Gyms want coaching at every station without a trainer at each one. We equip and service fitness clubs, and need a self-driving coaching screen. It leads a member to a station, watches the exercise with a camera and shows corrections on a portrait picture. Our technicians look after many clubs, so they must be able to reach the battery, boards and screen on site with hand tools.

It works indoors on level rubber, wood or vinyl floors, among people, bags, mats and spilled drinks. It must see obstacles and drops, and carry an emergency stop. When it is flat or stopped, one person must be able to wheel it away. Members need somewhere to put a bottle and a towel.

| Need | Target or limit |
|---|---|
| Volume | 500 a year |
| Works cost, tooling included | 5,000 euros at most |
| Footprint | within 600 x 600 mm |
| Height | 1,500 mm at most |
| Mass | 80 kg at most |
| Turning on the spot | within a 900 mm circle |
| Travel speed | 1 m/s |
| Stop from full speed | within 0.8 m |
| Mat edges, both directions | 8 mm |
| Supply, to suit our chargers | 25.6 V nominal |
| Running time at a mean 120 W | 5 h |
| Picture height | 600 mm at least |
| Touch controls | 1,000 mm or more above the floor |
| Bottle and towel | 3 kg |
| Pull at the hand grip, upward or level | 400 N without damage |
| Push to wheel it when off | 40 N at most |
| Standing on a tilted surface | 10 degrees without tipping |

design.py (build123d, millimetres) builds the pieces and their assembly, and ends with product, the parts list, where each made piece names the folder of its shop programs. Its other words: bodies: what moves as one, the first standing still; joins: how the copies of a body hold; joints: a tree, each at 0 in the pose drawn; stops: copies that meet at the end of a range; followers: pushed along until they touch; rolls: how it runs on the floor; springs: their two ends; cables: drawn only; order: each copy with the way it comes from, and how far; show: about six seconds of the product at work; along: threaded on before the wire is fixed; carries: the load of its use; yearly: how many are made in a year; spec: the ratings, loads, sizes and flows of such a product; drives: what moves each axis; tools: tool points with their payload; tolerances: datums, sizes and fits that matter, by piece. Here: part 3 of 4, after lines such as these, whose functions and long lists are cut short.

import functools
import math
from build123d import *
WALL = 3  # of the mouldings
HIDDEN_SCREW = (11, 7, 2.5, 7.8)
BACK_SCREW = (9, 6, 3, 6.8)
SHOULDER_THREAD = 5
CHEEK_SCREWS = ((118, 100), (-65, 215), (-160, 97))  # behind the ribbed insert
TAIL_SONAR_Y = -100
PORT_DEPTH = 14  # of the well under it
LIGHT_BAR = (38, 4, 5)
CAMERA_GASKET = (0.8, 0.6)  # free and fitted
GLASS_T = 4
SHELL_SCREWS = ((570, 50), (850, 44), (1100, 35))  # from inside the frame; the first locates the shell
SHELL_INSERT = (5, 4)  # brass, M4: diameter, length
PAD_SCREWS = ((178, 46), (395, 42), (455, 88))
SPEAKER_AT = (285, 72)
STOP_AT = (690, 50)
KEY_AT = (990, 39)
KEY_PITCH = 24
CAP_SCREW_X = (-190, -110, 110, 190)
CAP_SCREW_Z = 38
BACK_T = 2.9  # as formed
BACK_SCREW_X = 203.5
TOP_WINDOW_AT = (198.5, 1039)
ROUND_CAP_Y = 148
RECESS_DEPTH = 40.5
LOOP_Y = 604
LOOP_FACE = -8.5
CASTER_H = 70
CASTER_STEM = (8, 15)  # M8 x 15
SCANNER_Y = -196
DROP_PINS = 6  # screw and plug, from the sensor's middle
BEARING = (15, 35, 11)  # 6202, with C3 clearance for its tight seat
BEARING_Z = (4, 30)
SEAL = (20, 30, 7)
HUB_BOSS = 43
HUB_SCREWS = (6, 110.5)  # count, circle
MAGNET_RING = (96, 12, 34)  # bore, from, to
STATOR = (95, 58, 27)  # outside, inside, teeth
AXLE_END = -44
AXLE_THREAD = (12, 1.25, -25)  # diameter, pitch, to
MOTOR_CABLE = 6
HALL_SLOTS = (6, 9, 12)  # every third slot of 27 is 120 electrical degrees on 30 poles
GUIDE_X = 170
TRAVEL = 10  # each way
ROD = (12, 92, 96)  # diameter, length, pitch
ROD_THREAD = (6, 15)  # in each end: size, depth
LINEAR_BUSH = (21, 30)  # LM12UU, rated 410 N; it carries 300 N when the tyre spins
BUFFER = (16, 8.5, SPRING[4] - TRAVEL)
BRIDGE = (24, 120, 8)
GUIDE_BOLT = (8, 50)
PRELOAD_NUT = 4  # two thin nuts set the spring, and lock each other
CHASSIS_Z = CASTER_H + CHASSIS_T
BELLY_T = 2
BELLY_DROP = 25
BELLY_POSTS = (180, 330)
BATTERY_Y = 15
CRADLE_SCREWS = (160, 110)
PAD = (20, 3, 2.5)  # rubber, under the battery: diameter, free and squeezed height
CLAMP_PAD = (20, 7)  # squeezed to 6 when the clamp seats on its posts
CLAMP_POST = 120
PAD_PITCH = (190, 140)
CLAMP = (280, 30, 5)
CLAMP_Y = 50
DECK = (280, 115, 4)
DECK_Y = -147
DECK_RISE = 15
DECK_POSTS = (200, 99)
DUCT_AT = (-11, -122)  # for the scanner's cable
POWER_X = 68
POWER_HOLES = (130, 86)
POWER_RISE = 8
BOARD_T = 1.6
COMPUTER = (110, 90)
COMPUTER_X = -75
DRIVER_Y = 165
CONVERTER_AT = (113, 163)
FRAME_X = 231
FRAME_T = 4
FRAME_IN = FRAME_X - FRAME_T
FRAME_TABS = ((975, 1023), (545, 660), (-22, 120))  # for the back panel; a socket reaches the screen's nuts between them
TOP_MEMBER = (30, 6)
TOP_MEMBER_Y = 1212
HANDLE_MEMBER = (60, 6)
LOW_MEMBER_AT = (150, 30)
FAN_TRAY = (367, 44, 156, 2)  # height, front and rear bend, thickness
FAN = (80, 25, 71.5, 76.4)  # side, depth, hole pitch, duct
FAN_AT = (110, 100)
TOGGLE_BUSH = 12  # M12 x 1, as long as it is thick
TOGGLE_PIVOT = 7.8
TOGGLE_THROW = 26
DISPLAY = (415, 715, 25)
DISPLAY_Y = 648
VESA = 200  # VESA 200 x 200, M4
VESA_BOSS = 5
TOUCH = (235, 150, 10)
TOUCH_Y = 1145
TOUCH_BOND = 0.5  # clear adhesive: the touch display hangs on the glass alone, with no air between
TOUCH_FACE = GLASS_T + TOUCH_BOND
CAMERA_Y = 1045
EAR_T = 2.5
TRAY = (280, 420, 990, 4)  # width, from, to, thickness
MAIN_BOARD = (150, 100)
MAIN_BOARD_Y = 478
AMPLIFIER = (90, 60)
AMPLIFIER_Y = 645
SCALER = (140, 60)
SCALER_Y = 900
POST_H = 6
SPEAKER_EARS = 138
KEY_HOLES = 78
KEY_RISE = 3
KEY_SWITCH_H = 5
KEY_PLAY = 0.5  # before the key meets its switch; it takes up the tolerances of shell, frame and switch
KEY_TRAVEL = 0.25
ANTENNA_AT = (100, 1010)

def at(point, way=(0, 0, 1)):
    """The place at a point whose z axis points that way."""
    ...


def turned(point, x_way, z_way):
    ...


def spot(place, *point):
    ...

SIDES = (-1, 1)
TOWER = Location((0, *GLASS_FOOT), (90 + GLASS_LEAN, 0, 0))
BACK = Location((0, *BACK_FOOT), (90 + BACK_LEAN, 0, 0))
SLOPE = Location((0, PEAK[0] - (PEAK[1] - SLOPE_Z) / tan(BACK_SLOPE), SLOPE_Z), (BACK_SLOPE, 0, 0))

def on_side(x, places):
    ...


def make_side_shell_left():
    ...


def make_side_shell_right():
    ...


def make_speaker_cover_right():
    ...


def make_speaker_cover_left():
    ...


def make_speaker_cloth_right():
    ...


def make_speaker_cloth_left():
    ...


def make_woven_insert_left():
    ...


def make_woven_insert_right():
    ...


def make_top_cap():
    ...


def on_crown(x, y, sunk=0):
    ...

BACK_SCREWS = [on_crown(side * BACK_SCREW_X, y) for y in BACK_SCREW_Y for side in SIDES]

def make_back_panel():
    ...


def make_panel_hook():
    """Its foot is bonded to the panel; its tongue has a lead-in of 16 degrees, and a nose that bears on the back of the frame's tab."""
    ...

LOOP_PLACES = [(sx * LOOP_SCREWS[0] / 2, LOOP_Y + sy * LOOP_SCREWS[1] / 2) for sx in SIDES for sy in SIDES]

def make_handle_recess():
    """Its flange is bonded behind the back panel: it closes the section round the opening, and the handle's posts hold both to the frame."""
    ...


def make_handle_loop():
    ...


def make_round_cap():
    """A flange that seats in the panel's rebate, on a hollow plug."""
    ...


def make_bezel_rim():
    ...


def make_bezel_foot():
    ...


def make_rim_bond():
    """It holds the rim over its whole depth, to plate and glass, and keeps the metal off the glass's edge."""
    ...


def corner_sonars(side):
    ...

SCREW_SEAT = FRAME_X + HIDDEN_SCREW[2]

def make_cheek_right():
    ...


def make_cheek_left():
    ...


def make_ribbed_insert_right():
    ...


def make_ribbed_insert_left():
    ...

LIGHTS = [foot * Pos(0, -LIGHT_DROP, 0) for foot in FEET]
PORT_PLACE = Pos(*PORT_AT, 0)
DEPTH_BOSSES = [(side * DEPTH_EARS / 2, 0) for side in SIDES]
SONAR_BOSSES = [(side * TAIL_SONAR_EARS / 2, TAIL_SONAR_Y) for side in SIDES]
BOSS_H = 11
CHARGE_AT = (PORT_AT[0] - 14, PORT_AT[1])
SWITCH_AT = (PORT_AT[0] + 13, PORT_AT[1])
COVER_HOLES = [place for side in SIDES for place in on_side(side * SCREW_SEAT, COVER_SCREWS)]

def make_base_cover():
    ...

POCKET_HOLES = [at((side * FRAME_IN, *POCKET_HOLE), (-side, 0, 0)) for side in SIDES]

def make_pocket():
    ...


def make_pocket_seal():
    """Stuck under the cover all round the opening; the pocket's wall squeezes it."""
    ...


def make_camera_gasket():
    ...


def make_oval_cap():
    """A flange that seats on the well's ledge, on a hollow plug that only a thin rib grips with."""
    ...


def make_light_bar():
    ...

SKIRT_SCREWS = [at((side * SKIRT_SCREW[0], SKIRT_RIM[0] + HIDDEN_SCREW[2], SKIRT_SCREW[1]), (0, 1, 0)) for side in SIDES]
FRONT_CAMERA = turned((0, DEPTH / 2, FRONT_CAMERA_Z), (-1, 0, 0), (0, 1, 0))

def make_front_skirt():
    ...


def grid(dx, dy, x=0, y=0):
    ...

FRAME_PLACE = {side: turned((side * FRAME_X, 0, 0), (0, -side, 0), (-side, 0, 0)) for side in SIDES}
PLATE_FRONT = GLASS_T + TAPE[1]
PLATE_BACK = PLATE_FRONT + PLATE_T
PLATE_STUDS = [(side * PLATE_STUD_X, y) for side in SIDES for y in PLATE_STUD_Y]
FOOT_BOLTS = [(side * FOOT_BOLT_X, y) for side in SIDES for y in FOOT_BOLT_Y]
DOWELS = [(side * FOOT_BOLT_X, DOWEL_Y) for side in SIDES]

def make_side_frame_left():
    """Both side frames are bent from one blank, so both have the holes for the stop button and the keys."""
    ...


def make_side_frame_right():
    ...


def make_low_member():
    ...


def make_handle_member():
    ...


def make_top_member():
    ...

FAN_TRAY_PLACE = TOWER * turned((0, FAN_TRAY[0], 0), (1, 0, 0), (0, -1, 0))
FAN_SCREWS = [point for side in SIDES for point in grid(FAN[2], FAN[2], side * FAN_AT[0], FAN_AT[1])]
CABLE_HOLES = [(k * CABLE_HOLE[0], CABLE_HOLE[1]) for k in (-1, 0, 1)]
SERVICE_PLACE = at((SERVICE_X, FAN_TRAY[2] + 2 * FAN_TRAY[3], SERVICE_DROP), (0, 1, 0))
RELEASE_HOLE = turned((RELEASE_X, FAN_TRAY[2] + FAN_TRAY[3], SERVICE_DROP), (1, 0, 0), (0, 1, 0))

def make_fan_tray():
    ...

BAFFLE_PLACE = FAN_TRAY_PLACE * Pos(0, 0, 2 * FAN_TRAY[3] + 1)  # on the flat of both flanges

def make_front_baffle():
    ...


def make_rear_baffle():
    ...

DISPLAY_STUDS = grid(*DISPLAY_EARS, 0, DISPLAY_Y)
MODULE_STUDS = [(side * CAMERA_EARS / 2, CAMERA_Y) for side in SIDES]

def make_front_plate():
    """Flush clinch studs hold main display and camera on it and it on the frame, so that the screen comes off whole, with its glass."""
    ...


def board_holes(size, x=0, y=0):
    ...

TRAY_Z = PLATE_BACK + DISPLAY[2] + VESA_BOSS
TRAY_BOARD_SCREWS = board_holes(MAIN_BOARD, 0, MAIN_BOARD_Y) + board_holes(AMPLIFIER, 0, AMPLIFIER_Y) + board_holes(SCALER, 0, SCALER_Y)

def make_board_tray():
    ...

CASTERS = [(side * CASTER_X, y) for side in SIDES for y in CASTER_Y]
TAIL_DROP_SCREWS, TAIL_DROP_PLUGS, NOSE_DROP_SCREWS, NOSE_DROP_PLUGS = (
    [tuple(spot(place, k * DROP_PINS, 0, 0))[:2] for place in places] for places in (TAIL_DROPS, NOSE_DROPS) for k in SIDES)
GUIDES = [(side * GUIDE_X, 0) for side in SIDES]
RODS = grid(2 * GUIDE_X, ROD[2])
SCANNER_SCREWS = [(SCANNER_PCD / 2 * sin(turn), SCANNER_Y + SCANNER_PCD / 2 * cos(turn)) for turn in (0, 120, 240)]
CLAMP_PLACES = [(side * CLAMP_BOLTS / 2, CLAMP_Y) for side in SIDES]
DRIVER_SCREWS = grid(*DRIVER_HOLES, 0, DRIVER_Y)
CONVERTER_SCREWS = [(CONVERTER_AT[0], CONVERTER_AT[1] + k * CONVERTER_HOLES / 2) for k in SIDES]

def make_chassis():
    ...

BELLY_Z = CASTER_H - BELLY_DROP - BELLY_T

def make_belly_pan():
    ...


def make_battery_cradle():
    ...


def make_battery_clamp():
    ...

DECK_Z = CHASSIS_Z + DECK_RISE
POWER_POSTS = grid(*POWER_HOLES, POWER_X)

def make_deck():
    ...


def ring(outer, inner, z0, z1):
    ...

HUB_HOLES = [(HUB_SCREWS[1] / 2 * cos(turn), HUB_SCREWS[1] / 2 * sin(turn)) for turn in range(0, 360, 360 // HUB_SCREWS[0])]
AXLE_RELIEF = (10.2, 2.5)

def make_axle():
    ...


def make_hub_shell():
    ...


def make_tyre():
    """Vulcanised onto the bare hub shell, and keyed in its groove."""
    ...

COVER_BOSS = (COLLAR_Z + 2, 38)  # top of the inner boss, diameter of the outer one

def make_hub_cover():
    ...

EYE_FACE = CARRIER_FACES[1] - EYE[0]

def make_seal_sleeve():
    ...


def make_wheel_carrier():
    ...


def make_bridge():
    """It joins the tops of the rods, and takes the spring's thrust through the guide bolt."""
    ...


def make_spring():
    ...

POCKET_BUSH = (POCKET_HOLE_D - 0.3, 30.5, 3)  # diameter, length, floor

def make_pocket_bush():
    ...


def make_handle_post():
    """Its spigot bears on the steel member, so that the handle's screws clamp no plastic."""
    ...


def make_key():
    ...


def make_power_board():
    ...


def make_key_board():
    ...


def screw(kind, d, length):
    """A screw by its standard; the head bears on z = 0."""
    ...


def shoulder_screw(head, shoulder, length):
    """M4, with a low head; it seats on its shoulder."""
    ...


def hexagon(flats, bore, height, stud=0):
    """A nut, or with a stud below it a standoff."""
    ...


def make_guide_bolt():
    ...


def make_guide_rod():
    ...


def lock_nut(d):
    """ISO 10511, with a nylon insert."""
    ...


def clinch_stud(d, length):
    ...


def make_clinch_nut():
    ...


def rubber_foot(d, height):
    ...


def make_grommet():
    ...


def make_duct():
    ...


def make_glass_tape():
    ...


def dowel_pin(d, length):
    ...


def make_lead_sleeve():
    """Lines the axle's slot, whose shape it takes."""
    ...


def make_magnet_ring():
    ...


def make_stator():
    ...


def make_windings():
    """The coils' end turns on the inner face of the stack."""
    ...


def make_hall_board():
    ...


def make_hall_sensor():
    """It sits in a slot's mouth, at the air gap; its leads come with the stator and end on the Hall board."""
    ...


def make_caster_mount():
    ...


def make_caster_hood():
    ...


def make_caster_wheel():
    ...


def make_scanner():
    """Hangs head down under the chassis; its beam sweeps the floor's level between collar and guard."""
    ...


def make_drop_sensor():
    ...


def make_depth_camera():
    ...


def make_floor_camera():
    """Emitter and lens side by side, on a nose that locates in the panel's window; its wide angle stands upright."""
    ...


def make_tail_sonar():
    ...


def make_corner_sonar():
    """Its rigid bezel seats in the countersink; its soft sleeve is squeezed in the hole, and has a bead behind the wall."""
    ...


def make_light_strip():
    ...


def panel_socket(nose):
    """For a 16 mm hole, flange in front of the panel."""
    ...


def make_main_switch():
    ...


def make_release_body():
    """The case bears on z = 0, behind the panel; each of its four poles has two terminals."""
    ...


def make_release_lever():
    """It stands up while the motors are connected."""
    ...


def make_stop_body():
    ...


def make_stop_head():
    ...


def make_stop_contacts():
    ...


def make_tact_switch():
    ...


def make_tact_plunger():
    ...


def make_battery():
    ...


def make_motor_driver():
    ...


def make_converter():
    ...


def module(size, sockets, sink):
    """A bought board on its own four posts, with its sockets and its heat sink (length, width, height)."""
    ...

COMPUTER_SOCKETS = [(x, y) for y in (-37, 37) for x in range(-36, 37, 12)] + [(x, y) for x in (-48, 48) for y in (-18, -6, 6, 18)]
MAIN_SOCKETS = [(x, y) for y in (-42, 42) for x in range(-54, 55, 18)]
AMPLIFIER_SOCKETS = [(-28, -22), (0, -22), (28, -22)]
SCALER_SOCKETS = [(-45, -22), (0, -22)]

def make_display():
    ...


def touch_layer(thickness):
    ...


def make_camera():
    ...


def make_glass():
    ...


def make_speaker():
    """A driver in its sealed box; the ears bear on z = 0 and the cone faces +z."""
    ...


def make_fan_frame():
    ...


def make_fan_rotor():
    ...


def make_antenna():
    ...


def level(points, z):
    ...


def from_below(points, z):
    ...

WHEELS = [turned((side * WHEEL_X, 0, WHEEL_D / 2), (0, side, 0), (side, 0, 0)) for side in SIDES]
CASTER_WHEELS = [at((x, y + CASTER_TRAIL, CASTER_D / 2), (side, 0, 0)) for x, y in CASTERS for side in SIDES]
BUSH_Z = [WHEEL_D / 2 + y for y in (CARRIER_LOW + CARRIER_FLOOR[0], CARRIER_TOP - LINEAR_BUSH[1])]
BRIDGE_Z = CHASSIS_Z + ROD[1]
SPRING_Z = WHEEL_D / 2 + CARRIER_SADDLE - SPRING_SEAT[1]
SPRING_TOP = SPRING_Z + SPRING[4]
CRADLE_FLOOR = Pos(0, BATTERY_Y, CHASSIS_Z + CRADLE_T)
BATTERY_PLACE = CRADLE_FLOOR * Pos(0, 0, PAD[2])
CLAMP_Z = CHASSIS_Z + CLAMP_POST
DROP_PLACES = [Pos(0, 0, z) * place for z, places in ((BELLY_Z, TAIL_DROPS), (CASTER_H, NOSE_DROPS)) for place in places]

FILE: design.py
HALLS = [Rot(0, 0, 360 / STATOR[2] * slot) * Pos(STATOR[0] / 2 - 0.1, 0, MAGNET_RING[1]) for slot in HALL_SLOTS]
DECK_TOP = Pos(0, DECK_Y, DECK_Z + DECK[2])
POWER_PLACE = DECK_TOP * Pos(POWER_X, 0, POWER_RISE)
COMPUTER_PLACE = DECK_TOP * Pos(COMPUTER_X, 0, 0)
DRIVER_PLACE = Pos(0, DRIVER_Y, CHASSIS_Z)
CONVERTER_PLACE = Pos(*CONVERTER_AT, CHASSIS_Z)
TRAY_TOP = TRAY_Z + TRAY[3]
FANS = [FAN_TRAY_PLACE * Pos(side * FAN_AT[0], FAN_AT[1], -FAN[1]) for side in SIDES]  # inlet on the tray, struts up: they blow up the tower
SPEAKERS = [TOWER * turned((side * FRAME_IN, *SPEAKER_AT), (0, 1, 0), (side, 0, 0)) for side in SIDES]
KEY_BOARD_PLACE = TOWER * turned((FRAME_IN - KEY_RISE - BOARD_T, *KEY_AT), (0, 1, 0), (1, 0, 0))
KEY_POSTS = [KEY_BOARD_PLACE * Pos(k * KEY_HOLES / 2, 0, 0) for k in SIDES]
KEY_SWITCHES = [KEY_BOARD_PLACE * Pos(k * KEY_PITCH, 0, BOARD_T) for k in (-1, 0, 1)]
STOP_PLACE = TOWER * turned((FRAME_X, *STOP_AT), (0, 1, 0), (1, 0, 0))
SOCKETS = [SLOPE * Pos(*CHARGE_AT, -PORT_DEPTH), FAN_TRAY_PLACE * SERVICE_PLACE]
RELEASE_PLACE = FAN_TRAY_PLACE * RELEASE_HOLE
SWITCH_PLACE = SLOPE * Pos(*SWITCH_AT, -PORT_DEPTH)
PANEL_HOOKS = [BACK * on_crown(side * BACK_SCREW_X, top, BACK_T) for _, top in FRAME_TABS[1:] for side in SIDES]
FLOOR_CAMERAS = [BACK * on_crown(side * TOP_WINDOW_AT[0], TOP_WINDOW_AT[1], BACK_T + 0.15) for side in SIDES]
ANTENNAS = [BACK * on_crown(side * ANTENNA_AT[0], ANTENNA_AT[1], BACK_T + 0.1) for side in SIDES]
CORNER_SONAR_PLACES = corner_sonars(-1) + corner_sonars(1)
LIGHT_PLACES = [SLOPE * light * Pos(0, 0, -LIGHT_BAR[2]) for light in LIGHTS]
FLIP = Rot(180, 0, 0)


if __name__ == "__main__":
    m3x6, m3x8, m3x10, m3x12 = (screw("ISO7380", 3, length) for length in (6, 8, 10, 12))
    m4x8, m4x10 = (screw("ISO7380", 4, length) for length in (8, 10))
    plastic_screw = screw("TAPPING", 3.5, 19)
    sensor_screw = screw("TAPPING", 2.9, 9.5)
    fan_screw = screw("TAPPING", 4.8, 9.5)
    scanner_screw, rod_screw, handle_screw = screw("ISO4762", 3, 12), screw("ISO4762", ROD_THREAD[0], 20), screw("ISO10642", 4, 40)
    clamp_screw, foot_bolt = screw("ISO4762", 6, 12), screw("ISO4762", 8, 12)
    hidden_screw, back_screw, shell_insert = shoulder_screw(*HIDDEN_SCREW[:3]), shoulder_screw(*BACK_SCREW[:3]), ring(SHELL_INSERT[0], 4, -SHELL_INSERT[1], 0)
    m3_stud, m4_stud, m3_nut, m4_nut, clinch_nut = clinch_stud(3, 12), clinch_stud(4, 15), lock_nut(3), lock_nut(4), make_clinch_nut()
    caster_mount, caster_hood, caster_wheel = make_caster_mount(), make_caster_hood(), make_caster_wheel()
    wheel_carrier, guide_rod, linear_bush, bridge = make_wheel_carrier(), make_guide_rod(), ring(LINEAR_BUSH[0], ROD[0] + 0.04, 0, LINEAR_BUSH[1]), make_bridge()
    guide_bolt, preload_nut, spring = make_guide_bolt(), hexagon(13, GUIDE_BOLT[0], PRELOAD_NUT), make_spring()
    buffer, spring_washer, dowel = ring(*BUFFER[:2], -BUFFER[2], 0), ring(24, 8.4, 0, 2), dowel_pin(6, 12)
    axle, stator, windings, hall_board, seal_sleeve = make_axle(), make_stator(), make_windings(), make_hall_board(), make_seal_sleeve()
    hub_shell, hub_cover, magnet_ring, tyre = make_hub_shell(), make_hub_cover(), make_magnet_ring(), make_tyre()
    inner_ring, outer_ring = ring(21.4, BEARING[0], 0, BEARING[2]), ring(BEARING[1], 21.6, 0, BEARING[2])
    seal, encoder_ring = ring(SEAL[1], SEAL[0], 0, SEAL[2]), ring(HUB_BOSS + 8, HUB_BOSS + 0.1, -4, 0)
    axle_washer, axle_nut, pad, grommet = ring(24, 13, 0, 2.5), lock_nut(12), rubber_foot(*PAD[:2]), make_grommet()
    cable_sleeve, lead_sleeve, hall_sensor = ring(8, MOTOR_CABLE, 0, 15), make_lead_sleeve(), make_hall_sensor()
    clamp_pad, clamp_post = rubber_foot(*CLAMP_PAD), hexagon(10, 6, CLAMP_POST, 8)
    belly_post, deck_post, board_post = hexagon(7, 4, BELLY_DROP, 8), hexagon(7, 4, DECK_RISE, 8), hexagon(5.5, 3, POWER_RISE, 6)
    key_spacer, handle_post, panel_hook = ring(6, 3.2, 0, KEY_RISE), make_handle_post(), make_panel_hook()
    drop_sensor, depth_camera, floor_camera, corner_sonar = make_drop_sensor(), make_depth_camera(), make_floor_camera(), make_corner_sonar()
    fan_frame, fan_rotor, speaker, antenna = make_fan_frame(), make_fan_rotor(), make_speaker(), make_antenna()
    key, tact_switch, light_bar, light_strip = make_key(), make_tact_switch(), make_light_bar(), make_light_strip()
    plunger, socket_nut, pocket_bush = make_tact_plunger(), hexagon(19, 16, 2.5), make_pocket_bush()
    assembly = Compound(children=[
        Pos(0, 0, CASTER_H) * make_chassis(),  # Chassis-1
        *[place * caster_mount for place in level(CASTERS, CASTER_H)],  # Caster mount
        *[place * caster_hood for place in level(CASTERS, CASTER_H)],  # Caster hood
        *[place * caster_wheel for place in CASTER_WHEELS],  # Caster wheel
        *[place * guide_rod for place in level(RODS, CHASSIS_Z)],  # Guide rod
        *[place * rod_screw for place in from_below(RODS, CASTER_H) + level(RODS, BRIDGE_Z + BRIDGE[2])],  # Rod screw
        *[place * wheel_carrier for place in WHEELS],  # Wheel carrier
        *[Pos(x, y, z) * linear_bush for x, y in RODS for z in BUSH_Z],  # Linear bush
        *[place * bridge for place in level(GUIDES, BRIDGE_Z)],  # Bridge
        *[place * guide_bolt for place in level(GUIDES, BRIDGE_Z + BRIDGE[2])],  # Guide bolt
        *[place * spring for place in level(GUIDES, SPRING_Z)],  # Spring
        *[place * buffer for place in level(GUIDES, SPRING_TOP)],  # Buffer
        *[place * spring_washer for place in level(GUIDES, SPRING_TOP)],  # Spring washer
        *[place * preload_nut for k in (0, 1) for place in level(GUIDES, SPRING_TOP + 2 + k * PRELOAD_NUT)],  # Preload nut
        *[place * axle for place in WHEELS],  # Axle
        *[place * Pos(0, 0, AXLE_END) * cable_sleeve for place in WHEELS],  # Cable sleeve
        *[place * lead_sleeve for place in WHEELS],  # Lead sleeve
        *[place * stator for place in WHEELS],  # Stator
        *[place * Pos(0, 0, z) * windings for place in WHEELS for z in (0, MAGNET_RING[2] - MAGNET_RING[1] + 3.5)],  # Windings
        *[place * hall_board for place in WHEELS],  # Hall board
        *[place * slot * hall_sensor for place in WHEELS for slot in HALLS],  # Hall sensor
        *[place * Pos(0, 0, z) * inner_ring for place in WHEELS for z in BEARING_Z],  # Bearing inner ring
        *[place * Pos(0, 0, z) * outer_ring for place in WHEELS for z in BEARING_Z],  # Bearing outer ring
        *[place * hub_shell for place in WHEELS],  # Hub shell
        *[place * magnet_ring for place in WHEELS],  # Magnet ring
        *[place * tyre for place in WHEELS],  # Tyre
        *[place * hub_cover for place in WHEELS],  # Hub cover
        *[place * Pos(0, 0, COVER_BOSS[0]) * encoder_ring for place in WHEELS],  # Encoder ring
        *[place * Pos(0, 0, 3 - SEAL[2]) * seal for place in WHEELS],  # Shaft seal
        *[place * hole * m3x10 for place in WHEELS for hole in from_below(HUB_HOLES, 0)],  # Hub screw
        *[place * seal_sleeve for place in WHEELS],  # Seal sleeve
        *[place * Pos(0, 0, EYE_FACE) * FLIP * axle_washer for place in WHEELS],  # Axle washer
        *[place * Pos(0, 0, EYE_FACE - 2.5) * FLIP * axle_nut for place in WHEELS],  # Axle nut
        Pos(0, SCANNER_Y, 0) * make_scanner(),  # Laser scanner-1
        *[place * scanner_screw for place in level(SCANNER_SCREWS, CHASSIS_Z)],  # Scanner screw
        *[place * belly_post for place in from_below(grid(*BELLY_POSTS), CASTER_H)],  # Belly post
        Pos(0, 0, BELLY_Z) * make_belly_pan(),  # Belly pan-1
        *[place * Pos(0, 0, -HIDDEN_SCREW[2] - BELLY_T) * FLIP * clinch_nut for place in SKIRT_SCREWS],  # Skirt nut
        *[place * m4x8 for place in from_below(grid(*BELLY_POSTS), BELLY_Z)],  # Belly screw
        *[place * drop_sensor for place in DROP_PLACES],  # Drop sensor
        *[place * m3x6 for place in level(TAIL_DROP_SCREWS, BELLY_Z + BELLY_T)],  # Drop sensor screw
        *[place * m3x12 for place in level(NOSE_DROP_SCREWS, CHASSIS_Z)],  # Nose sensor screw
        Pos(0, BATTERY_Y, CHASSIS_Z) * make_battery_cradle(),  # Battery cradle-1
        *[CRADLE_FLOOR * place * m4x8 for place in level(grid(*CRADLE_SCREWS), 0)],  # Cradle screw
        *[CRADLE_FLOOR * place * pad for place in from_below(grid(*PAD_PITCH), 0)],  # Battery pad
        *[Pos(side * PAD_PITCH[0] / 2, CLAMP_Y, CLAMP_Z) * clamp_pad for side in SIDES],  # Clamp pad
        *[place * clamp_post for place in level(CLAMP_PLACES, CHASSIS_Z)],  # Clamp post
        BATTERY_PLACE * make_battery(),  # Battery-1
        Pos(0, CLAMP_Y, CLAMP_Z) * make_battery_clamp(),  # Battery clamp-1
        *[place * clamp_screw for place in level(CLAMP_PLACES, CLAMP_Z + CLAMP[2])],  # Clamp screw
        DRIVER_PLACE * make_motor_driver(),  # Motor driver-1
        *[place * m4x10 for place in level(DRIVER_SCREWS, CHASSIS_Z + EAR_T)],  # Driver screw
        CONVERTER_PLACE * make_converter(),  # Tower converter-1
        *[place * m4x10 for place in level(CONVERTER_SCREWS, CHASSIS_Z + EAR_T)],  # Converter screw
        *[place * deck_post for place in level(grid(*DECK_POSTS, 0, DECK_Y), CHASSIS_Z)],  # Deck post
        Pos(0, DECK_Y, DECK_Z) * make_deck(),  # Deck-1
        Pos(*DUCT_AT, DECK_Z + DECK[2]) * make_duct(),  # Cable duct-1
        *[DECK_TOP * place * m4x10 for place in level(grid(*DECK_POSTS), 0)],  # Deck screw
        *[DECK_TOP * place * board_post for place in level(POWER_POSTS, 0)],  # Board post
        POWER_PLACE * make_power_board(),  # Power board-1
        *[POWER_PLACE * place * m3x6 for place in level(grid(*POWER_HOLES), BOARD_T)],  # Power board screw
        COMPUTER_PLACE * module(COMPUTER, COMPUTER_SOCKETS, (60, 50, 22)),  # Navigation computer-1
        *[COMPUTER_PLACE * place * m3x12 for place in level(board_holes(COMPUTER), POST_H + BOARD_T)],  # Computer screw
        *[place * dowel for place in level(DOWELS, CASTER_H + 1)],  # Dowel
        FRAME_PLACE[-1] * make_side_frame_left(),  # Side frame left-1
        FRAME_PLACE[1] * make_side_frame_right(),  # Side frame right-1
        TOWER * Pos(0, *LOW_MEMBER_AT) * make_low_member(),  # Low member-1
        BACK * Pos(0, LOOP_Y, -RECESS_DEPTH - WALL - HANDLE_MEMBER[1] / 2) * make_handle_member(),  # Handle member-1
        TOWER * turned((0, TOP_MEMBER_Y - TOP_MEMBER[1], CAP_SCREW_Z), (1, 0, 0), (0, 1, 0)) * make_top_member(),  # Top member-1
        FAN_TRAY_PLACE * make_fan_tray(),  # Fan tray-1
        BAFFLE_PLACE * make_front_baffle(),  # Front baffle-1
        BAFFLE_PLACE * make_rear_baffle(),  # Rear baffle-1
        *[FAN_TRAY_PLACE * place * grommet for place in level(CABLE_HOLES, 0)],  # Grommet
        *[place * foot_bolt for place in level(FOOT_BOLTS, CHASSIS_Z + FRAME_T)],  # Foot bolt
        *[place * fan_frame for place in FANS],  # Fan frame
        *[place * fan_rotor for place in FANS],  # Fan rotor
        *[FAN_TRAY_PLACE * place * fan_screw for place in level(FAN_SCREWS, FAN_TRAY[3])],  # Fan screw
        SOCKETS[0] * panel_socket(5),  # Charging socket-1
        SOCKETS[1] * panel_socket(10),  # Service socket-1
        *[place * Pos(0, 0, -panel) * FLIP * socket_nut for place, panel in zip(SOCKETS, (2.5, FAN_TRAY[3]))],  # Socket nut
        RELEASE_PLACE * make_release_body(),  # Brake release body-1
        RELEASE_PLACE * make_release_lever(),  # Brake release lever-1
        RELEASE_PLACE * Pos(0, 0, FAN_TRAY[3]) * hexagon(14, TOGGLE_BUSH, 2.5),  # Brake release nut-1
        *[place * speaker for place in SPEAKERS],  # Speaker
        *[place * Pos(k * SPEAKER_EARS / 2, 0, -EAR_T) * FLIP * m4x8 for place in SPEAKERS for k in SIDES],  # Speaker screw
        KEY_BOARD_PLACE * make_key_board(),  # Key board-1
        *[place * tact_switch for place in KEY_SWITCHES],  # Key switch
        *[place * plunger for place in KEY_SWITCHES],  # Key switch plunger
        *[place * Pos(0, 0, BOARD_T) * key_spacer for place in KEY_POSTS],  # Key board spacer
        *[place * FLIP * m3x8 for place in KEY_POSTS],  # Key board screw
        *[place * Pos(0, 0, KEY_SWITCH_H + KEY_PLAY) * key for place in KEY_SWITCHES],  # Key
        STOP_PLACE * make_stop_body(),  # Stop button body-1
        STOP_PLACE * make_stop_head(),  # Stop button head-1
        STOP_PLACE * ring(20, 16, -FRAME_T - 4, -FRAME_T),  # Stop button nut-1
        STOP_PLACE * make_stop_contacts(),  # Stop button contacts-1
        TOWER * make_side_shell_left(),  # Side shell left-1
        TOWER * make_side_shell_right(),  # Side shell right-1
        *[TOWER * place * FLIP * shell_insert for side in SIDES for place in on_side(side * FRAME_X, SHELL_SCREWS)],  # Shell insert
        *[TOWER * place * FLIP * m4x8 for side in SIDES for place in on_side(side * FRAME_IN, SHELL_SCREWS)],  # Shell screw
        TOWER * make_speaker_cover_left(),  # Speaker cover left-1
        TOWER * make_speaker_cover_right(),  # Speaker cover right-1
        TOWER * make_speaker_cloth_left(),  # Speaker cloth left-1
        TOWER * make_speaker_cloth_right(),  # Speaker cloth right-1
        *[TOWER * place * FLIP * plastic_screw for side in SIDES for place in on_side(side * FRAME_IN, PAD_SCREWS)],  # Speaker cover screw
        TOWER * make_woven_insert_left(),  # Woven insert left-1
        TOWER * make_woven_insert_right(),  # Woven insert right-1
        TOWER * make_top_cap(),  # Top cap-1
        *[TOWER * at((x, TOP_MEMBER_Y - TOP_MEMBER[1], CAP_SCREW_Z), (0, -1, 0)) * plastic_screw for x in CAP_SCREW_X],  # Top cap screw
        TOWER * Pos(0, 0, PLATE_FRONT) * make_front_plate(),  # Front plate-1
        *[TOWER * place * m4_stud for place in level(PLATE_STUDS + DISPLAY_STUDS, PLATE_FRONT)],  # Plate stud
        *[TOWER * place * m3_stud for place in level(MODULE_STUDS, PLATE_FRONT)],  # Module stud
        *[TOWER * place * m4_nut for place in level(PLATE_STUDS, PLATE_BACK + FRAME_T)],  # Plate nut
        TOWER * Pos(0, DISPLAY_Y, PLATE_BACK) * make_display(),  # Main display-1
        *[TOWER * place * m4_nut for place in level(DISPLAY_STUDS, PLATE_BACK + EAR_T)],  # Display nut
        TOWER * Pos(0, TOUCH_Y, GLASS_T) * touch_layer(TOUCH_BOND),  # Optical bond-1
        TOWER * Pos(0, TOUCH_Y, TOUCH_FACE) * touch_layer(TOUCH[2]),  # Touch display-1
        TOWER * Pos(0, CAMERA_Y, PLATE_BACK) * make_camera(),  # Coaching camera-1
        *[TOWER * place * m3_nut for place in level(MODULE_STUDS, PLATE_BACK + EAR_T)],  # Module nut
        TOWER * Pos(0, 0, TRAY_Z) * make_board_tray(),  # Board tray-1
        *[TOWER * place * m4x10 for place in level(grid(VESA, VESA, 0, DISPLAY_Y), TRAY_TOP)],  # Tray screw
        TOWER * Pos(0, MAIN_BOARD_Y, TRAY_TOP) * module(MAIN_BOARD, MAIN_SOCKETS, (70, 56, 18)),  # Application computer-1
        TOWER * Pos(0, AMPLIFIER_Y, TRAY_TOP) * module(AMPLIFIER, AMPLIFIER_SOCKETS, (36, 24, 12)),  # Amplifier-1
        TOWER * Pos(0, SCALER_Y, TRAY_TOP) * module(SCALER, SCALER_SOCKETS, (28, 24, 8)),  # Display driver-1
        *[TOWER * place * m3x12 for place in level(TRAY_BOARD_SCREWS, TRAY_TOP + POST_H + BOARD_T)],  # Board screw
        TOWER * Pos(0, 0, GLASS_T) * make_glass_tape(),  # Glass tape-1
        TOWER * make_glass(),  # Glass-1
        TOWER * make_bezel_rim(),  # Bezel rim-1
        TOWER * make_bezel_foot(),  # Bezel foot-1
        TOWER * make_rim_bond(),  # Rim bond-1
        BACK * make_handle_recess(),  # Handle recess-1
        *[BACK * place * handle_post for place in level(LOOP_PLACES, -RECESS_DEPTH)],  # Handle post
        BACK * Pos(0, LOOP_Y, LOOP_FACE) * make_handle_loop(),  # Handle loop-1
        *[BACK * place * handle_screw for place in level(LOOP_PLACES, LOOP_FACE)],  # Handle screw
        BACK * make_back_panel(),  # Back panel-1
        *[place * panel_hook for place in PANEL_HOOKS],  # Panel hook
        *[BACK * place * Pos(0, 0, BACK_SCREW[2] - BACK_T) * back_screw for place in BACK_SCREWS],  # Back panel screw
        *[place * floor_camera for place in FLOOR_CAMERAS],  # Floor camera
        *[place * antenna for place in ANTENNAS],  # Antenna
        BACK * Pos(0, ROUND_CAP_Y, 0) * make_round_cap(),  # Round cap-1
        SLOPE * make_base_cover(),  # Base cover-1
        *[SLOPE * place * hidden_screw for place in COVER_HOLES],  # Cover screw
        SLOPE * Pos(0, 0, -WALL - CAMERA_GASKET[0]) * make_camera_gasket(),  # Camera gasket-1
        SLOPE * make_pocket_seal(),  # Pocket seal-1
        *[place * depth_camera for place in (SLOPE, FRONT_CAMERA)],  # Depth camera
        *[place * hole * sensor_screw for place in (SLOPE, FRONT_CAMERA) for hole in from_below(DEPTH_BOSSES, -BOSS_H - 2)],  # Camera screw
        SLOPE * Pos(0, TAIL_SONAR_Y, 0) * make_tail_sonar(),  # Tail sonar-1
        *[SLOPE * place * sensor_screw for place in from_below(SONAR_BOSSES, -BOSS_H - 2)],  # Sonar screw
        *[place * light_bar for place in LIGHT_PLACES],  # Light bar
        *[place * light_strip for place in LIGHT_PLACES],  # Light strip
        SWITCH_PLACE * make_main_switch(),  # Main switch-1
        SLOPE * PORT_PLACE * make_oval_cap(),  # Oval cap-1
        SLOPE * make_pocket(),  # Pocket-1
        *[place * pocket_bush for place in POCKET_HOLES],  # Pocket bush
        *[place * Pos(0, 0, POCKET_BUSH[2]) * m4x8 for place in POCKET_HOLES],  # Pocket screw
        Pos() * make_front_skirt(),  # Front skirt-1
        *[place * hidden_screw for place in SKIRT_SCREWS],  # Skirt screw
        Pos() * make_cheek_left(),  # Cheek left-1
        Pos() * make_cheek_right(),  # Cheek right-1
        *[place * hidden_screw for side in SIDES for place in on_side(side * SCREW_SEAT, CHEEK_SCREWS)],  # Cheek screw
        *[place * corner_sonar for place in CORNER_SONAR_PLACES],  # Corner sonar
        Pos() * make_ribbed_insert_left(),  # Ribbed insert left-1
        Pos() * make_ribbed_insert_right(),  # Ribbed insert right-1
    ])


# ---------------------------------------------------------------- product

def xyz(vector):
    return [round(value, 3) for value in Vector(vector)]


def way(place, *direction):
    """A direction of a place, in the product's frame."""
    return xyz(spot(place, *direction) - place.position)


def copies(name, count, first=1):
    return [f"{name}-{k}" for k in range(first, first + count)]


def share(name, count, k):
    """The copies of a piece that belong to the k-th of several like groups."""
    return copies(name, count, (k - 1) * count + 1)


def put(names, direction=None, travel=40):
    step = {"put": [names] if isinstance(names, str) else names}
    return {**step, "from": xyz(direction), "travel": travel} if direction else step


def made(name, material, finish, **more):
    return {name: {"folder": name.lower().replace(" ", "_"), "material": material, "finish": finish, **more}}


def bought(name, sold_as, material, finish, grams, **more):
    return {name: {"bought": sold_as, "material": material, "finish": finish, "grams": grams, **more}}


def standard(sold_as, *names, **more):
    return {name: {"bought": sold_as, **more} for name in names}


def thread(male, d, pitch, z0, z1, places=((0, 0),)):
    return [{"male": male, "d": d, "pitch": pitch, "from": [x, y, z0], "to": [x, y, z1]} for x, y in places]


def post(name, d, pitch, length, stud, flats, grams):
    return bought(name, f"brass pillar M{d} x {length} with stud {stud}, hexagon {flats}", "brass", "brass", grams,
                  threads=thread(True, d, pitch, -1.5 * pitch, -stud) + thread(False, d, pitch, length, length - min(length - 1.5, 8)))


def shouldered(size, finish, *names):
    head, shoulder, length, _ = size
    sold_as = f"low-head shoulder screw {shoulder} x {length}, head {head}, thread M4 x {SHOULDER_THREAD}"
    return {name: {"bought": sold_as, "material": "stainless steel", "finish": finish, "grams": 2,
                   "threads": thread(True, 4, 0.7, -length, -length - SHOULDER_THREAD)} for name in names}


STEEL, SHELL = "mild steel S235", "PC-ABS"
GRAPHITE, BLACK, COATED = "#38383b plastic", "#1c1c1e plastic", "black paint"
CASTER = "twin-wheel castor 50 x 36 with ball race, 70 high, lip of the hood 15 above the floor, stem M8 x 15, 40 kg"
WOUND_STATOR = "wound stator 95 x 22 for an outer-rotor brushless motor, 24 V 150 W, 27 slots, with Hall sensors and encoder reader"
STOP_BUTTON = "emergency stop button for a 16 mm hole, mushroom 30, latching, 2 NC, 5 A"
TACT_SWITCH = "tact switch 6 x 6 x 5, surface mount, 12 V 50 mA"
TOGGLE_SWITCH = "toggle switch M12, on-off, 4PST, 20 A 28 V DC"
CLOTH = "stretch speaker cloth, polyester, 0.5 thick"
FAN_UNIT = "axial fan 80 x 80 x 25, 24 V, 64 m3/h"

pieces = {
    **made("Chassis", STEEL, COATED),
    **made("Belly pan", "steel DC01", COATED),
    **made("Battery cradle", "galvanised steel DX51D", "zinc steel"),
    **made("Battery clamp", STEEL, "zinc steel"),
    **made("Deck", "aluminium 5052-H32", "aluminium"),
    **made("Wheel carrier", "aluminium 6061-T6", "aluminium"),
    **made("Bridge", STEEL, "zinc steel"),
    **made("Spring", "spring steel", "spring steel"),
    **made("Axle", "alloy steel 42CrMo4", "steel", threads=thread(True, *AXLE_THREAD[:2], AXLE_END, AXLE_THREAD[2] - AXLE_RELIEF[1])),
    **made("Seal sleeve", "stainless steel 303", "stainless steel"),
    **made("Hub shell", "aluminium 6061-T6", "aluminium"),
    **made("Hub cover", "aluminium 6061-T6", "aluminium"),
    **made("Tyre", "rubber NR", "black rubber"),
    **made("Side frame left", STEEL, COATED),
    **made("Side frame right", STEEL, COATED),
    **made("Low member", STEEL, COATED),
    **made("Handle member", STEEL, COATED),
    **made("Top member", STEEL, COATED),
    **made("Fan tray", "steel DC01", COATED),
    **made("Front baffle", "foam", "black rubber"),
    **made("Rear baffle", "foam", "black rubber"),
    **made("Camera gasket", "foam", "black rubber"),
    **made("Front plate", "aluminium 5052-H32", COATED),
    **made("Board tray", "aluminium 5052-H32", "aluminium"),
    **made("Bezel rim", "aluminium 6061-T4", "#4a4a4e anodised aluminium"),
    **made("Bezel foot", "aluminium 6061-T4", "#4a4a4e anodised aluminium"),
    **made("Side shell left", SHELL, GRAPHITE),
    **made("Side shell right", SHELL, GRAPHITE),
    **made("Speaker cover left", SHELL, BLACK),
    **made("Speaker cover right", SHELL, BLACK),
    **made("Woven insert left", "phenolic laminate", BLACK),
    **made("Woven insert right", "phenolic laminate", BLACK),
    **made("Top cap", SHELL, GRAPHITE),
    **made("Back panel", "ABS", GRAPHITE),
    **made("Panel hook", "ABS", BLACK),

    **made("Handle recess", SHELL, BLACK),
    **made("Handle loop", "aluminium 6061-T6", "#2c2c2e anodised aluminium"),
    **made("Handle post", "aluminium 6061-T6", "#1c1c1e anodised aluminium"),
    **made("Round cap", "TPE", GRAPHITE),
    **made("Oval cap", "TPE", GRAPHITE),
    **made("Base cover", SHELL, GRAPHITE),
    **made("Pocket", SHELL, BLACK),
    **made("Pocket bush", "acetal (POM)", BLACK),
    **made("Front skirt", SHELL, GRAPHITE),
    **made("Cheek left", SHELL, GRAPHITE),
    **made("Cheek right", SHELL, GRAPHITE),
    **made("Ribbed insert left", SHELL, GRAPHITE),
    **made("Ribbed insert right", SHELL, GRAPHITE),
    **made("Light bar", "acrylic", "#1496f0 plastic"),
    **made("Key", "aluminium 6061-T6", "aluminium"),
    **made("Power board", "FR4", "green plastic"),
    **made("Key board", "FR4", "green plastic"),
    **bought("Caster mount", CASTER, "zinc steel", "blackened steel", 65, threads=thread(True, CASTER_STEM[0], 1.25, 0, CASTER_STEM[1])),
    **bought("Caster hood", CASTER, "pa6", "black plastic", 28),
    **bought("Caster wheel", CASTER, "pa6", "black plastic", 22),
    **bought("Linear bush", "linear ball bush 12 x 21 x 30, standard, sealed, 410 N", "bearing steel", "steel", 32),
    **bought("Guide rod", "hardened and ground linear shaft 12 g6 x 92, tapped M6 x 15 in both ends", "bearing steel", "steel", 75,
             threads=thread(False, ROD_THREAD[0], 1, 0, ROD_THREAD[1]) + thread(False, ROD_THREAD[0], 1, ROD[1], ROD[1] - ROD_THREAD[1])),
    **bought("Buffer", "polyurethane spring 16 x 8.5 x 45, 80 Shore A", "rubber", "#c8962d rubber", 8),
    **bought("Spring washer", "large or penny washer ISO7093 M8, 24 x 2, zinc steel", "mild steel", "zinc steel", 6.2),
    **bought("Stator", WOUND_STATOR, "electrical steel", "steel", 880),
    **bought("Windings", WOUND_STATOR, "copper", "copper", 85),
    **bought("Hall board", WOUND_STATOR, "FR4", "green plastic", 6),
    **bought("Hall sensor", WOUND_STATOR, "epoxy", "black plastic", 0.1),
    **bought("Magnet ring", "rotor ring 104 x 96 x 22 for an outer-rotor brushless motor, 30 NdFeB magnets N40H, 1.5 thick, on 2.5 of steel",
             "steel", "nickel", 210),
    **bought("Encoder ring", "magnetic encoder ring 51 x 43 x 4, 4096 counts", "ferrite", "dark grey plastic", 9),
    **bought("Shaft seal", "rotary shaft seal 20 x 30 x 7, type A, nbr", "rubber", "black rubber", 6),
    **bought("Cable sleeve", "silicone tube 8 x 6, 15 long", "silicone", "black rubber", 0.4),
    **bought("Lead sleeve", "chloroprene cable sleeve, bore 8, wall 0.4", "rubber", "black rubber", 0.07),
    **bought("Grommet", "rubber grommet for a 30 mm hole, 30 x 24, 2 mm panel", "rubber", "black rubber", 4.2, flexible=True),
    **bought("Cable duct", "flanged cable bush 25 x 21 x 28, pvc", "PVC", "black plastic", 6),
    **bought("Glass tape", "double-sided acrylic foam tape 20 x 1", "foam", "black rubber", 55),
    **bought("Rim bond", "elastic polyurethane glazing adhesive, black, from the cartridge", "rubber", "black rubber", 43),
    **bought("Optical bond", "optically clear adhesive sheet 235 x 150 x 0.5", "silicone", "clear", 18),
    **bought("Pocket seal", "self-adhesive EPDM sponge strip 6 x 6", "foam", "black rubber", 7),
    **bought("Battery", "lithium iron phosphate battery 25.6 V 30 Ah, with protection board, thermistor and CAN gauge", "steel case", "#24508c plastic", 7500),
    **bought("Motor driver", "dual brushless servo driver 20 to 36 V, 2 x 15 A, 30 A peak, CAN, with safe torque off input, brake chopper and dynamic brake of 1.5 ohm",
             "aluminium", "black anodised aluminium", 430),
    **bought("Tower converter", "potted buck-boost DC-DC converter, 18 to 36 V in, regulated 24 V 6 A out, proof against reversed and shorted leads",
             "aluminium", "aluminium", 300),
    **bought("Navigation computer", "navigation computer 12 V 15 W, with inertial sensor, CAN, USB, Ethernet and sensor inputs", "FR4", "green plastic", 210),
    **bought("Application computer", "Android computer board 24 V 12 W, with dual-band Wi-Fi and Bluetooth 5.0", "FR4", "green plastic", 220),
    **bought("Amplifier", "class D stereo amplifier board 24 V, 2 x 15 W", "FR4", "green plastic", 60),
    **bought("Display driver", "HDMI to LVDS driver board with backlight supply, 24 V 45 W", "FR4", "green plastic", 80),
    **bought("Main display", "32 inch IPS display module 1920 x 1080, 40 W, VESA 200", "steel and glass", "zinc steel", 5200,
             threads=thread(False, 4, 0.7, DISPLAY[2] + VESA_BOSS, DISPLAY[2] + VESA_BOSS - 9, grid(VESA, VESA))),
    **bought("Touch display", "10.1 inch touch display 1280 x 800 without cover lens, its controller tuned for 4 mm of glass, 5 V 4 W", "steel and glass", "dark grey plastic", 420),
    **bought("Coaching camera", "HD camera module, wide dynamic range, 110 degree lens, two microphones, USB 5 V 1 W", "FR4", "black plastic", 35),
    **bought("Glass", "toughened glass 506 x 1247 x 4, with a sputtered dielectric half mirror", "glass", "#101216 glass", 6300),
    **bought("Speaker", "boxed speaker 4 ohm 15 W", "ABS", "black plastic", 310),
    **bought("Speaker cloth left", CLOTH, "fabric", "#1c1c1e fabric", 9),
    **bought("Speaker cloth right", CLOTH, "fabric", "#1c1c1e fabric", 9),
    **bought("Antenna", "self-adhesive antenna 2.4 and 5 GHz", "FR4", "black plastic", 2),
    **bought("Fan frame", FAN_UNIT, "pbt, glass-filled", "black plastic", 44),
    **bought("Fan rotor", FAN_UNIT, "pbt, glass-filled, on a steel ring magnet", "dark grey plastic", 30),
    **bought("Laser scanner", "2D laser scanner, 25 m, 5 V 3 W", "PC", "black plastic", 220,
             threads=thread(False, 3, 0.5, CASTER_H, CASTER_H - 6, [(x, y - SCANNER_Y) for x, y in SCANNER_SCREWS])),
    **bought("Depth camera", "structured-light depth camera, USB 5 V 2 W", "aluminium", "#707074 plastic", 55),
    **bought("Floor camera", "time-of-flight depth camera, 100 x 75 degrees, 5 m, USB 5 V 2 W", "ABS", "black plastic", 24),
    **bought("Tail sonar", "twin ultrasonic range sensor with ears 5 V", "ABS", "black plastic", 18),
    **bought("Corner sonar", "ultrasonic sensor with countersunk bezel, snap-in for a 16 mm hole, 5 V", "ABS in a silicone rubber sleeve", "black plastic", 4),
    **bought("Drop sensor", "infrared drop sensor 5 V", "PC", "black plastic", 5, threads=thread(False, 3, 0.5, 0, -5.5, [(-DROP_PINS, 0)])),
    **bought("Light strip", "LED strip 36 mm, blue, 5 V 0.3 W", "FR4", "white plastic", 1),
    **bought("Main switch", "rectangular rocker switch 21 x 15, cut-out 19.2 x 13, 1-pole, 10 A", "pa6", "black plastic", 5),
    **bought("Brake release body", TOGGLE_SWITCH, "pa6", "black plastic", 48, threads=thread(True, TOGGLE_BUSH, 1, 0, TOGGLE_BUSH)),
    **bought("Brake release lever", TOGGLE_SWITCH, "brass", "nickel", 5),
    **bought("Brake release nut", TOGGLE_SWITCH, "brass", "nickel", 1.2, threads=thread(False, TOGGLE_BUSH, 1, 0, 2.5)),
    **bought("Charging socket", "push-pull panel socket 16 mm, front mounted, 3 pins, 7 A", "zinc alloy, nickel plated", "nickel", 12, threads=thread(True, 16, 1, 0, -8)),
    **bought("Service socket", "round panel socket 16 mm, front mounted, 8 pins, 5 A", "zinc alloy, nickel plated", "nickel", 12, threads=thread(True, 16, 1, 0, -8)),
    **bought("Socket nut", "thin panel nut M16x1, hexagon 19, 2.5 thick, brass", "brass", "nickel", 2.6, threads=thread(False, 16, 1, 0, 2.5)),
    **bought("Stop button body", STOP_BUTTON, "pa6", "black plastic", 5, threads=thread(True, 16, 1, -9.5, -0.5)),
    **bought("Stop button head", STOP_BUTTON, "pa6", "red plastic", 6),
    **bought("Stop button nut", STOP_BUTTON, "pa6", "grey plastic", 1.5, threads=thread(False, 16, 1, -FRAME_T - 4, -FRAME_T)),
    **bought("Stop button contacts", STOP_BUTTON, "pa6", "grey plastic", 5),
    **bought("Key switch", TACT_SWITCH, "pa6", "black plastic", 0.2),
    **bought("Key switch plunger", TACT_SWITCH, "pa6", "black plastic", 0.05),
    **bought("Key board spacer", "round spacer M3 x 3, bore 3.2, outside 6, nylon", "pa6", "natural white nylon", 0.07),
    **post("Belly post", 4, 0.7, BELLY_DROP, 8, 7, 9),
    **post("Deck post", 4, 0.7, DECK_RISE, 8, 7, 5.4),
    **post("Board post", 3, 0.5, POWER_RISE, 6, 5.5, 1.8),
    **post("Clamp post", 6, 1, CLAMP_POST, 8, 10, 88),
    **shouldered(HIDDEN_SCREW, "stainless steel", "Cover screw", "Skirt screw", "Cheek screw"),
    **shouldered(BACK_SCREW, "stainless steel", "Back panel screw"),
    **standard("BEARING 6202", "Bearing inner ring", "Bearing outer ring"),  # sealed, clearance C3
    **standard("ISO2338 6x12", "Dowel"),
    **standard("INSERT M4x4", "Shell insert"),
    **standard("ISO4017 M8x50", "Guide bolt"),
    **standard("ISO4035 M8", "Preload nut"),
    **standard("ISO7089 M12", "Axle washer"),
    **standard("ISO10511 M12x1.25", "Axle nut"),
    **standard("ISO4762 M3x12", "Scanner screw"),
    **standard("ISO4762 M6x12", "Clamp screw"),
    **standard("ISO4762 M6x20", "Rod screw"),
    **standard("ISO4762 M8x12", "Foot bolt"),
    **standard("STUD M4x15", "Plate stud"),
    **standard("STUD M3x12", "Module stud"),
    **standard("ISO10511 M4", "Plate nut", "Display nut"),
    **standard("ISO10511 M3", "Module nut"),
    **standard("CLINCH M4", "Skirt nut"),
    **standard("FOOT 20x3", "Battery pad"),
    **standard("FOOT 20x7", "Clamp pad"),
    **standard("ISO10642 M4x40", "Handle screw", finish="stainless steel"),
    **standard("ISO7380 M3x6", "Drop sensor screw", "Power board screw"),
    **standard("ISO7380 M3x8", "Key board screw"),
    **standard("ISO7380 M3x10", "Hub screw"),
    **standard("ISO7380 M3x12", "Computer screw", "Board screw", "Nose sensor screw"),
    **standard("ISO7380 M4x8", "Belly screw", "Cradle screw", "Pocket screw", "Speaker screw", "Shell screw"),
    **standard("ISO7380 M4x10", "Driver screw", "Converter screw", "Deck screw", "Tray screw"),
    **standard("TAPPING 2.9x9.5", "Camera screw", "Sonar screw"),
    **standard("TAPPING 3.5x19", "Speaker cover screw", "Top cap screw"),
    **standard("TAPPING 4.8x9.5", "Fan screw"),
}

HANDS = {1: "left", 2: "right"}
MEMBERS = ["Low member-1", "Handle member-1", "Top member-1", "Fan tray-1"]
SCREEN_STUDS = copies("Plate stud", 14) + copies("Module stud", 2)
X, Z = Vector(1, 0, 0), Vector(0, 0, 1)
TOWER_UP, TOWER_IN = Vector(way(TOWER, 0, 1, 0)), Vector(way(TOWER, 0, 0, 1))
BACK_UP, BACK_OUT = Vector(way(BACK, 0, 1, 0)), Vector(way(BACK, 0, 0, 1))
SLOPE_OUT = Vector(way(SLOPE, 0, 0, 1))

bodies = {"frame": ["Chassis-1"], "stop button": ["Stop button head-1"], "brake release": ["Brake release lever-1"]}
joints = [{"name": "stop button", "type": "slide", "on": "frame", "moves": "stop button", "at": xyz(STOP_PLACE.position), "axis": xyz(-X), "range": [0, 4]},
          {"name": "brake release", "type": "hinge", "on": "frame", "moves": "brake release", "at": xyz(spot(RELEASE_PLACE, 0, 0, TOGGLE_PIVOT)), "axis": xyz(X),
           "range": [0, TOGGLE_THROW]}]
# Screws and castor stems that go into metal have a dry nylon locking patch (liquid threadlocker cracks PC-ABS)
joins = [["Glass-1", "Glass tape-1", "glue"], ["Glass tape-1", "Front plate-1", "glue"],
         *[["Rim bond-1", name, "glue"] for name in ("Front plate-1", "Glass-1", "Bezel rim-1", "Bezel foot-1")],
         *[[name, "Back panel-1", "glue"] for name in ("Handle recess-1", *copies("Panel hook", 4))],
         ["Main switch-1", "Base cover-1", "snap"], ["Round cap-1", "Back panel-1", "snap"], ["Oval cap-1", "Base cover-1", "press"],
         ["Cable duct-1", "Deck-1", "glue"], ["Optical bond-1", "Glass-1", "glue"], ["Touch display-1", "Optical bond-1", "glue"],
         ["Front baffle-1", "Fan tray-1", "glue"], ["Rear baffle-1", "Fan tray-1", "glue"],
         ["Pocket seal-1", "Base cover-1", "glue"], ["Camera gasket-1", "Base cover-1", "glue"],
         *[[name, "Front plate-1", "press"] for name in SCREEN_STUDS],
         *[[name, "Belly pan-1", "press"] for name in copies("Skirt nut", 2)],
         *[[name, "Fan tray-1", "snap"] for name in copies("Grommet", 3)],
         *[[name, "Battery cradle-1", "glue"] for name in copies("Battery pad", 4)],
         *[[name, "Battery clamp-1", "glue"] for name in copies("Clamp pad", 2)],
         *[[name, "Key board-1", "solder"] for name in copies("Key switch", 3)]]
stops, springs, drives, followers = [], [], [], []
for (k, hand), side in zip(HANDS.items(), SIDES):
    carrier, wheel = f"{hand} carrier", f"{hand} wheel"
    bodies[carrier] = [*[f"{name}-{k}" for name in ("Wheel carrier", "Axle", "Stator", "Hall board", "Seal sleeve", "Axle washer", "Axle nut", "Cable sleeve", "Lead sleeve")],
                       *share("Linear bush", 4, k), *share("Windings", 2, k), *share("Hall sensor", 3, k), *share("Bearing inner ring", 2, k)]
    bodies[wheel] = [*[f"{name}-{k}" for name in ("Hub shell", "Hub cover", "Magnet ring", "Tyre", "Encoder ring", "Shaft seal")],
                     *share("Bearing outer ring", 2, k), *share("Hub screw", HUB_SCREWS[0], k)]
    bodies[f"{hand} fan"] = [f"Fan rotor-{k}"]
    # The carrier droops to its lower stop only over a dip; on a flat floor the tyre holds it at 0
    joints += [{"name": f"{hand} suspension", "type": "slide", "on": "frame", "moves": carrier, "at": [side * GUIDE_X, -ROD[2] / 2, BUSH_Z[1]], "axis": xyz(Z),
                "range": [-TRAVEL, TRAVEL]},
               {"name": wheel, "type": "hinge", "on": carrier, "moves": wheel, "at": xyz(WHEELS[k - 1].position), "axis": xyz(X)},
               {"name": f"{hand} fan", "type": "hinge", "on": "frame", "moves": f"{hand} fan", "at": xyz(FANS[k - 1].position), "axis": xyz(-TOWER_UP)}]
    stops += [{"joint": f"{hand} suspension", "at": -TRAVEL, "between": [f"Wheel carrier-{k}", "Chassis-1"]},
              {"joint": f"{hand} suspension", "at": TRAVEL, "between": [f"Wheel carrier-{k}", f"Buffer-{k}"]}]
    springs += [{"copy": f"Spring-{k}", "from": [carrier, [*GUIDES[k - 1], SPRING_Z]], "to": ["frame", [*GUIDES[k - 1], SPRING_TOP]]}]
    drives += [{"joint": wheel, "by": [f"Stator-{k}", f"Magnet ring-{k}"], "rated": 5, "peak": 12, "speed": 820}]
    joins += [*[[name, f"Wheel carrier-{k}", "glue"] for name in share("Linear bush", 4, k)],
              [f"Stator-{k}", f"Axle-{k}", "press"], *[[name, f"Side shell {hand}-1", "press"] for name in share("Shell insert", 3, k)],
              *[[name, seat, "press"] for name, seat in zip(share("Bearing outer ring", 2, k), (f"Hub cover-{k}", f"Hub shell-{k}"))],
              [f"Magnet ring-{k}", f"Hub shell-{k}", "glue"], [f"Tyre-{k}", f"Hub shell-{k}", "overmould"],
              [f"Encoder ring-{k}", f"Hub cover-{k}", "glue"], [f"Shaft seal-{k}", f"Hub cover-{k}", "press"],
              [f"Cable sleeve-{k}", f"Axle-{k}", "press"], [f"Lead sleeve-{k}", f"Axle-{k}", "glue"],
              [f"Buffer-{k}", f"Spring washer-{k}", "glue"], [f"Dowel-{k}", "Chassis-1", "press"],
              *[[member, f"Side frame {hand}-1", "weld"] for member in MEMBERS],
              [f"Woven insert {hand}-1", f"Side shell {hand}-1", "glue"], [f"Ribbed insert {hand}-1", f"Cheek {hand}-1", "snap"],
              *[[name, f"Cheek {hand}-1", "snap"] for name in share("Corner sonar", 2, k)],
              [f"Speaker cloth {hand}-1", f"Speaker cover {hand}-1", "glue"], [f"Floor camera-{k}", "Back panel-1", "glue"], [f"Antenna-{k}", "Back panel-1", "glue"],
              [f"Light bar-{k}", "Base cover-1", "glue"], [f"Light strip-{k}", f"Light bar-{k}", "glue"]]
for k, place in enumerate(KEY_SWITCHES, 1):
    key, plunger = f"key {k}", f"plunger {k}"
    bodies[key], bodies[plunger] = [f"Key-{k}"], [f"Key switch plunger-{k}"]
    joints += [{"name": name, "type": "slide", "on": "frame", "moves": name, "at": xyz(place.position), "axis": xyz(-X), "range": [0, travel]}
               for name, travel in ((key, KEY_PLAY + KEY_TRAVEL), (plunger, KEY_TRAVEL))]
    stops += [{"joint": key, "at": 0, "between": [f"Key-{k}", "Side shell right-1"]}]
    followers += [{"joint": plunger, "between": [f"Key switch plunger-{k}", f"Key-{k}"], "toward": -1}]
for k, (x, y) in enumerate(CASTERS, 1):
    bodies[f"caster {k}"] = [f"Caster hood-{k}"]
    joints += [{"name": f"caster {k}", "type": "hinge", "on": "frame", "moves": f"caster {k}", "at": [x, y, CASTER_H], "axis": xyz(Z)}]
    for n in (2 * k - 1, 2 * k):
        bodies[f"caster wheel {n}"] = [f"Caster wheel-{n}"]
        joints += [{"name": f"caster wheel {n}", "type": "hinge", "on": f"caster {k}", "moves": f"caster wheel {n}",
                    "at": xyz(CASTER_WHEELS[n - 1].position), "axis": xyz(X)}]


def drive_unit(k, out):
    """Hub motor and carrier, built on the bench. The tyre is cured on the bare shell; each bearing is pressed in by its outer ring, and slides onto the axle."""
    def bearing(n):
        return [f"Bearing inner ring-{n}", f"Bearing outer ring-{n}"]
    shell = [put(f"Hub shell-{k}"), put(f"Tyre-{k}", out, 60), put(bearing(2 * k), -out, 50), put(f"Magnet ring-{k}", -out)]
    cover = [put(f"Hub cover-{k}"), put(bearing(2 * k - 1), out, 20), put(f"Encoder ring-{k}", out, 10), put(f"Shaft seal-{k}", -out, 15)]
    bushes = share("Linear bush", 4, k)
    carrier = [put(f"Wheel carrier-{k}"), put(bushes[::2], Z, 80), put(bushes[1::2], Z)]
    bridge = [put(f"Bridge-{k}"), put(f"Guide bolt-{k}", Z, 60), put(f"Preload nut-{k + 2}", -Z), put(f"Preload nut-{k}", -Z),
              put(f"Spring washer-{k}", -Z), put(f"Buffer-{k}", -Z)]
    return [{"group": f"shell {k}", "steps": shell}, {"group": f"cover {k}", "steps": cover}, {"group": f"carrier {k}", "steps": carrier},
            {"group": f"drive {k}", "steps": [
                put(f"Axle-{k}"), put(f"Lead sleeve-{k}", way(WHEELS[k - 1], 0, 1, 0), 15), put(f"Cable sleeve-{k}", -out, 20),
                put([f"Stator-{k}", f"Hall board-{k}", *share("Windings", 2, k), *share("Hall sensor", 3, k)], out), put(f"@shell {k}", out, 60),
                put(f"@cover {k}", -out, 70), put(share("Hub screw", HUB_SCREWS[0], k), -out, 20), put(f"Seal sleeve-{k}", -out, 50),
                # The axle's nut is tightened to 20 N m, not to the usual torque of an M12: its thread is hollow.
                put(f"@carrier {k}", -out), put(f"Axle washer-{k}", -out, 25), put(f"Axle nut-{k}", -out, 25)]},
            put(f"@drive {k}", Z, 200), put(f"Spring-{k}", Z, 90),
            # The preload nuts are run back while the bridge's screws are started.
            {"group": f"bridge {k}", "steps": bridge}, put(f"@bridge {k}", Z, 80), put(share("Rod screw", 2, k + 2), Z)]


def tower_side(k, hand, out):
    """The shell comes and goes with its woven insert on it: all its screws are driven from inside."""
    shell = [put(f"Side shell {hand}-1"), put(share("Shell insert", 3, k), -out, 10), put(f"Woven insert {hand}-1", out)]
    shell += [put(copies("Key", 3), -out, 20)] * (hand == "right")
    return [{"group": f"{hand} shell", "steps": shell}, put(f"@{hand} shell", out, 60), put(share("Shell screw", 3, k), -out),
            {"group": f"{hand} grille", "steps": [put(f"Speaker cover {hand}-1"), put(f"Speaker cloth {hand}-1", out, 25)]},
            put(f"@{hand} grille", out), put(share("Speaker cover screw", 3, k), -out)]


def cheek_side(k, hand, out):
    sonars = [put(name, way(place, 0, 0, 1), 20) for name, place in zip(share("Corner sonar", 2, k), CORNER_SONAR_PLACES[2 * k - 2:])]
    return [{"group": f"{hand} cheek", "steps": [put(f"Cheek {hand}-1"), *sonars]}, put(f"@{hand} cheek", out),
            put(share("Cheek screw", 3, k), out), put(f"Ribbed insert {hand}-1", out)]


order = [
    put("Chassis-1"), put(copies("Dowel", 2), Z, 20),
    put(copies("Drop sensor", 2, 3), -Z, 20), put(copies("Nose sensor screw", 2), Z, 20),
    put(copies("Guide rod", 4), Z), put(copies("Rod screw", 4), -Z),
    *[put([f"Caster mount-{k}", f"Caster hood-{k}", *share("Caster wheel", 2, k)], -Z) for k in range(1, 5)],
    *drive_unit(1, -X), *drive_unit(2, X),
    put("Laser scanner-1", -Z), put(copies("Scanner screw", 3), Z), put(copies("Belly post", 4), -Z),
    {"group": "belly", "steps": [put("Belly pan-1"), put(copies("Skirt nut", 2), (0, -1, 0), 10), put(copies("Drop sensor", 2), -Z, 20), put(copies("Drop sensor screw", 2), Z, 20)]},
    put("@belly", -Z, 120), put(copies("Belly screw", 4), -Z),
    put("Battery cradle-1", Z), put(copies("Cradle screw", 4), Z), put(copies("Battery pad", 4), Z), put(copies("Clamp post", 2), Z),
    put("Motor driver-1", Z), put(copies("Driver screw", 4), Z), put("Tower converter-1", Z), put(copies("Converter screw", 2), Z),
    put(copies("Deck post", 4), Z), put("Deck-1", Z), put(copies("Deck screw", 4), Z), put("Cable duct-1", Z), put(copies("Board post", 4), Z),
    put("Power board-1", Z), put(copies("Power board screw", 4), Z), put("Navigation computer-1", Z), put(copies("Computer screw", 4), Z),
    {"group": "keys", "steps": [put("Key board-1"), *[put([f"Key switch-{k}", f"Key switch plunger-{k}"], X, 10) for k in (1, 2, 3)]]},
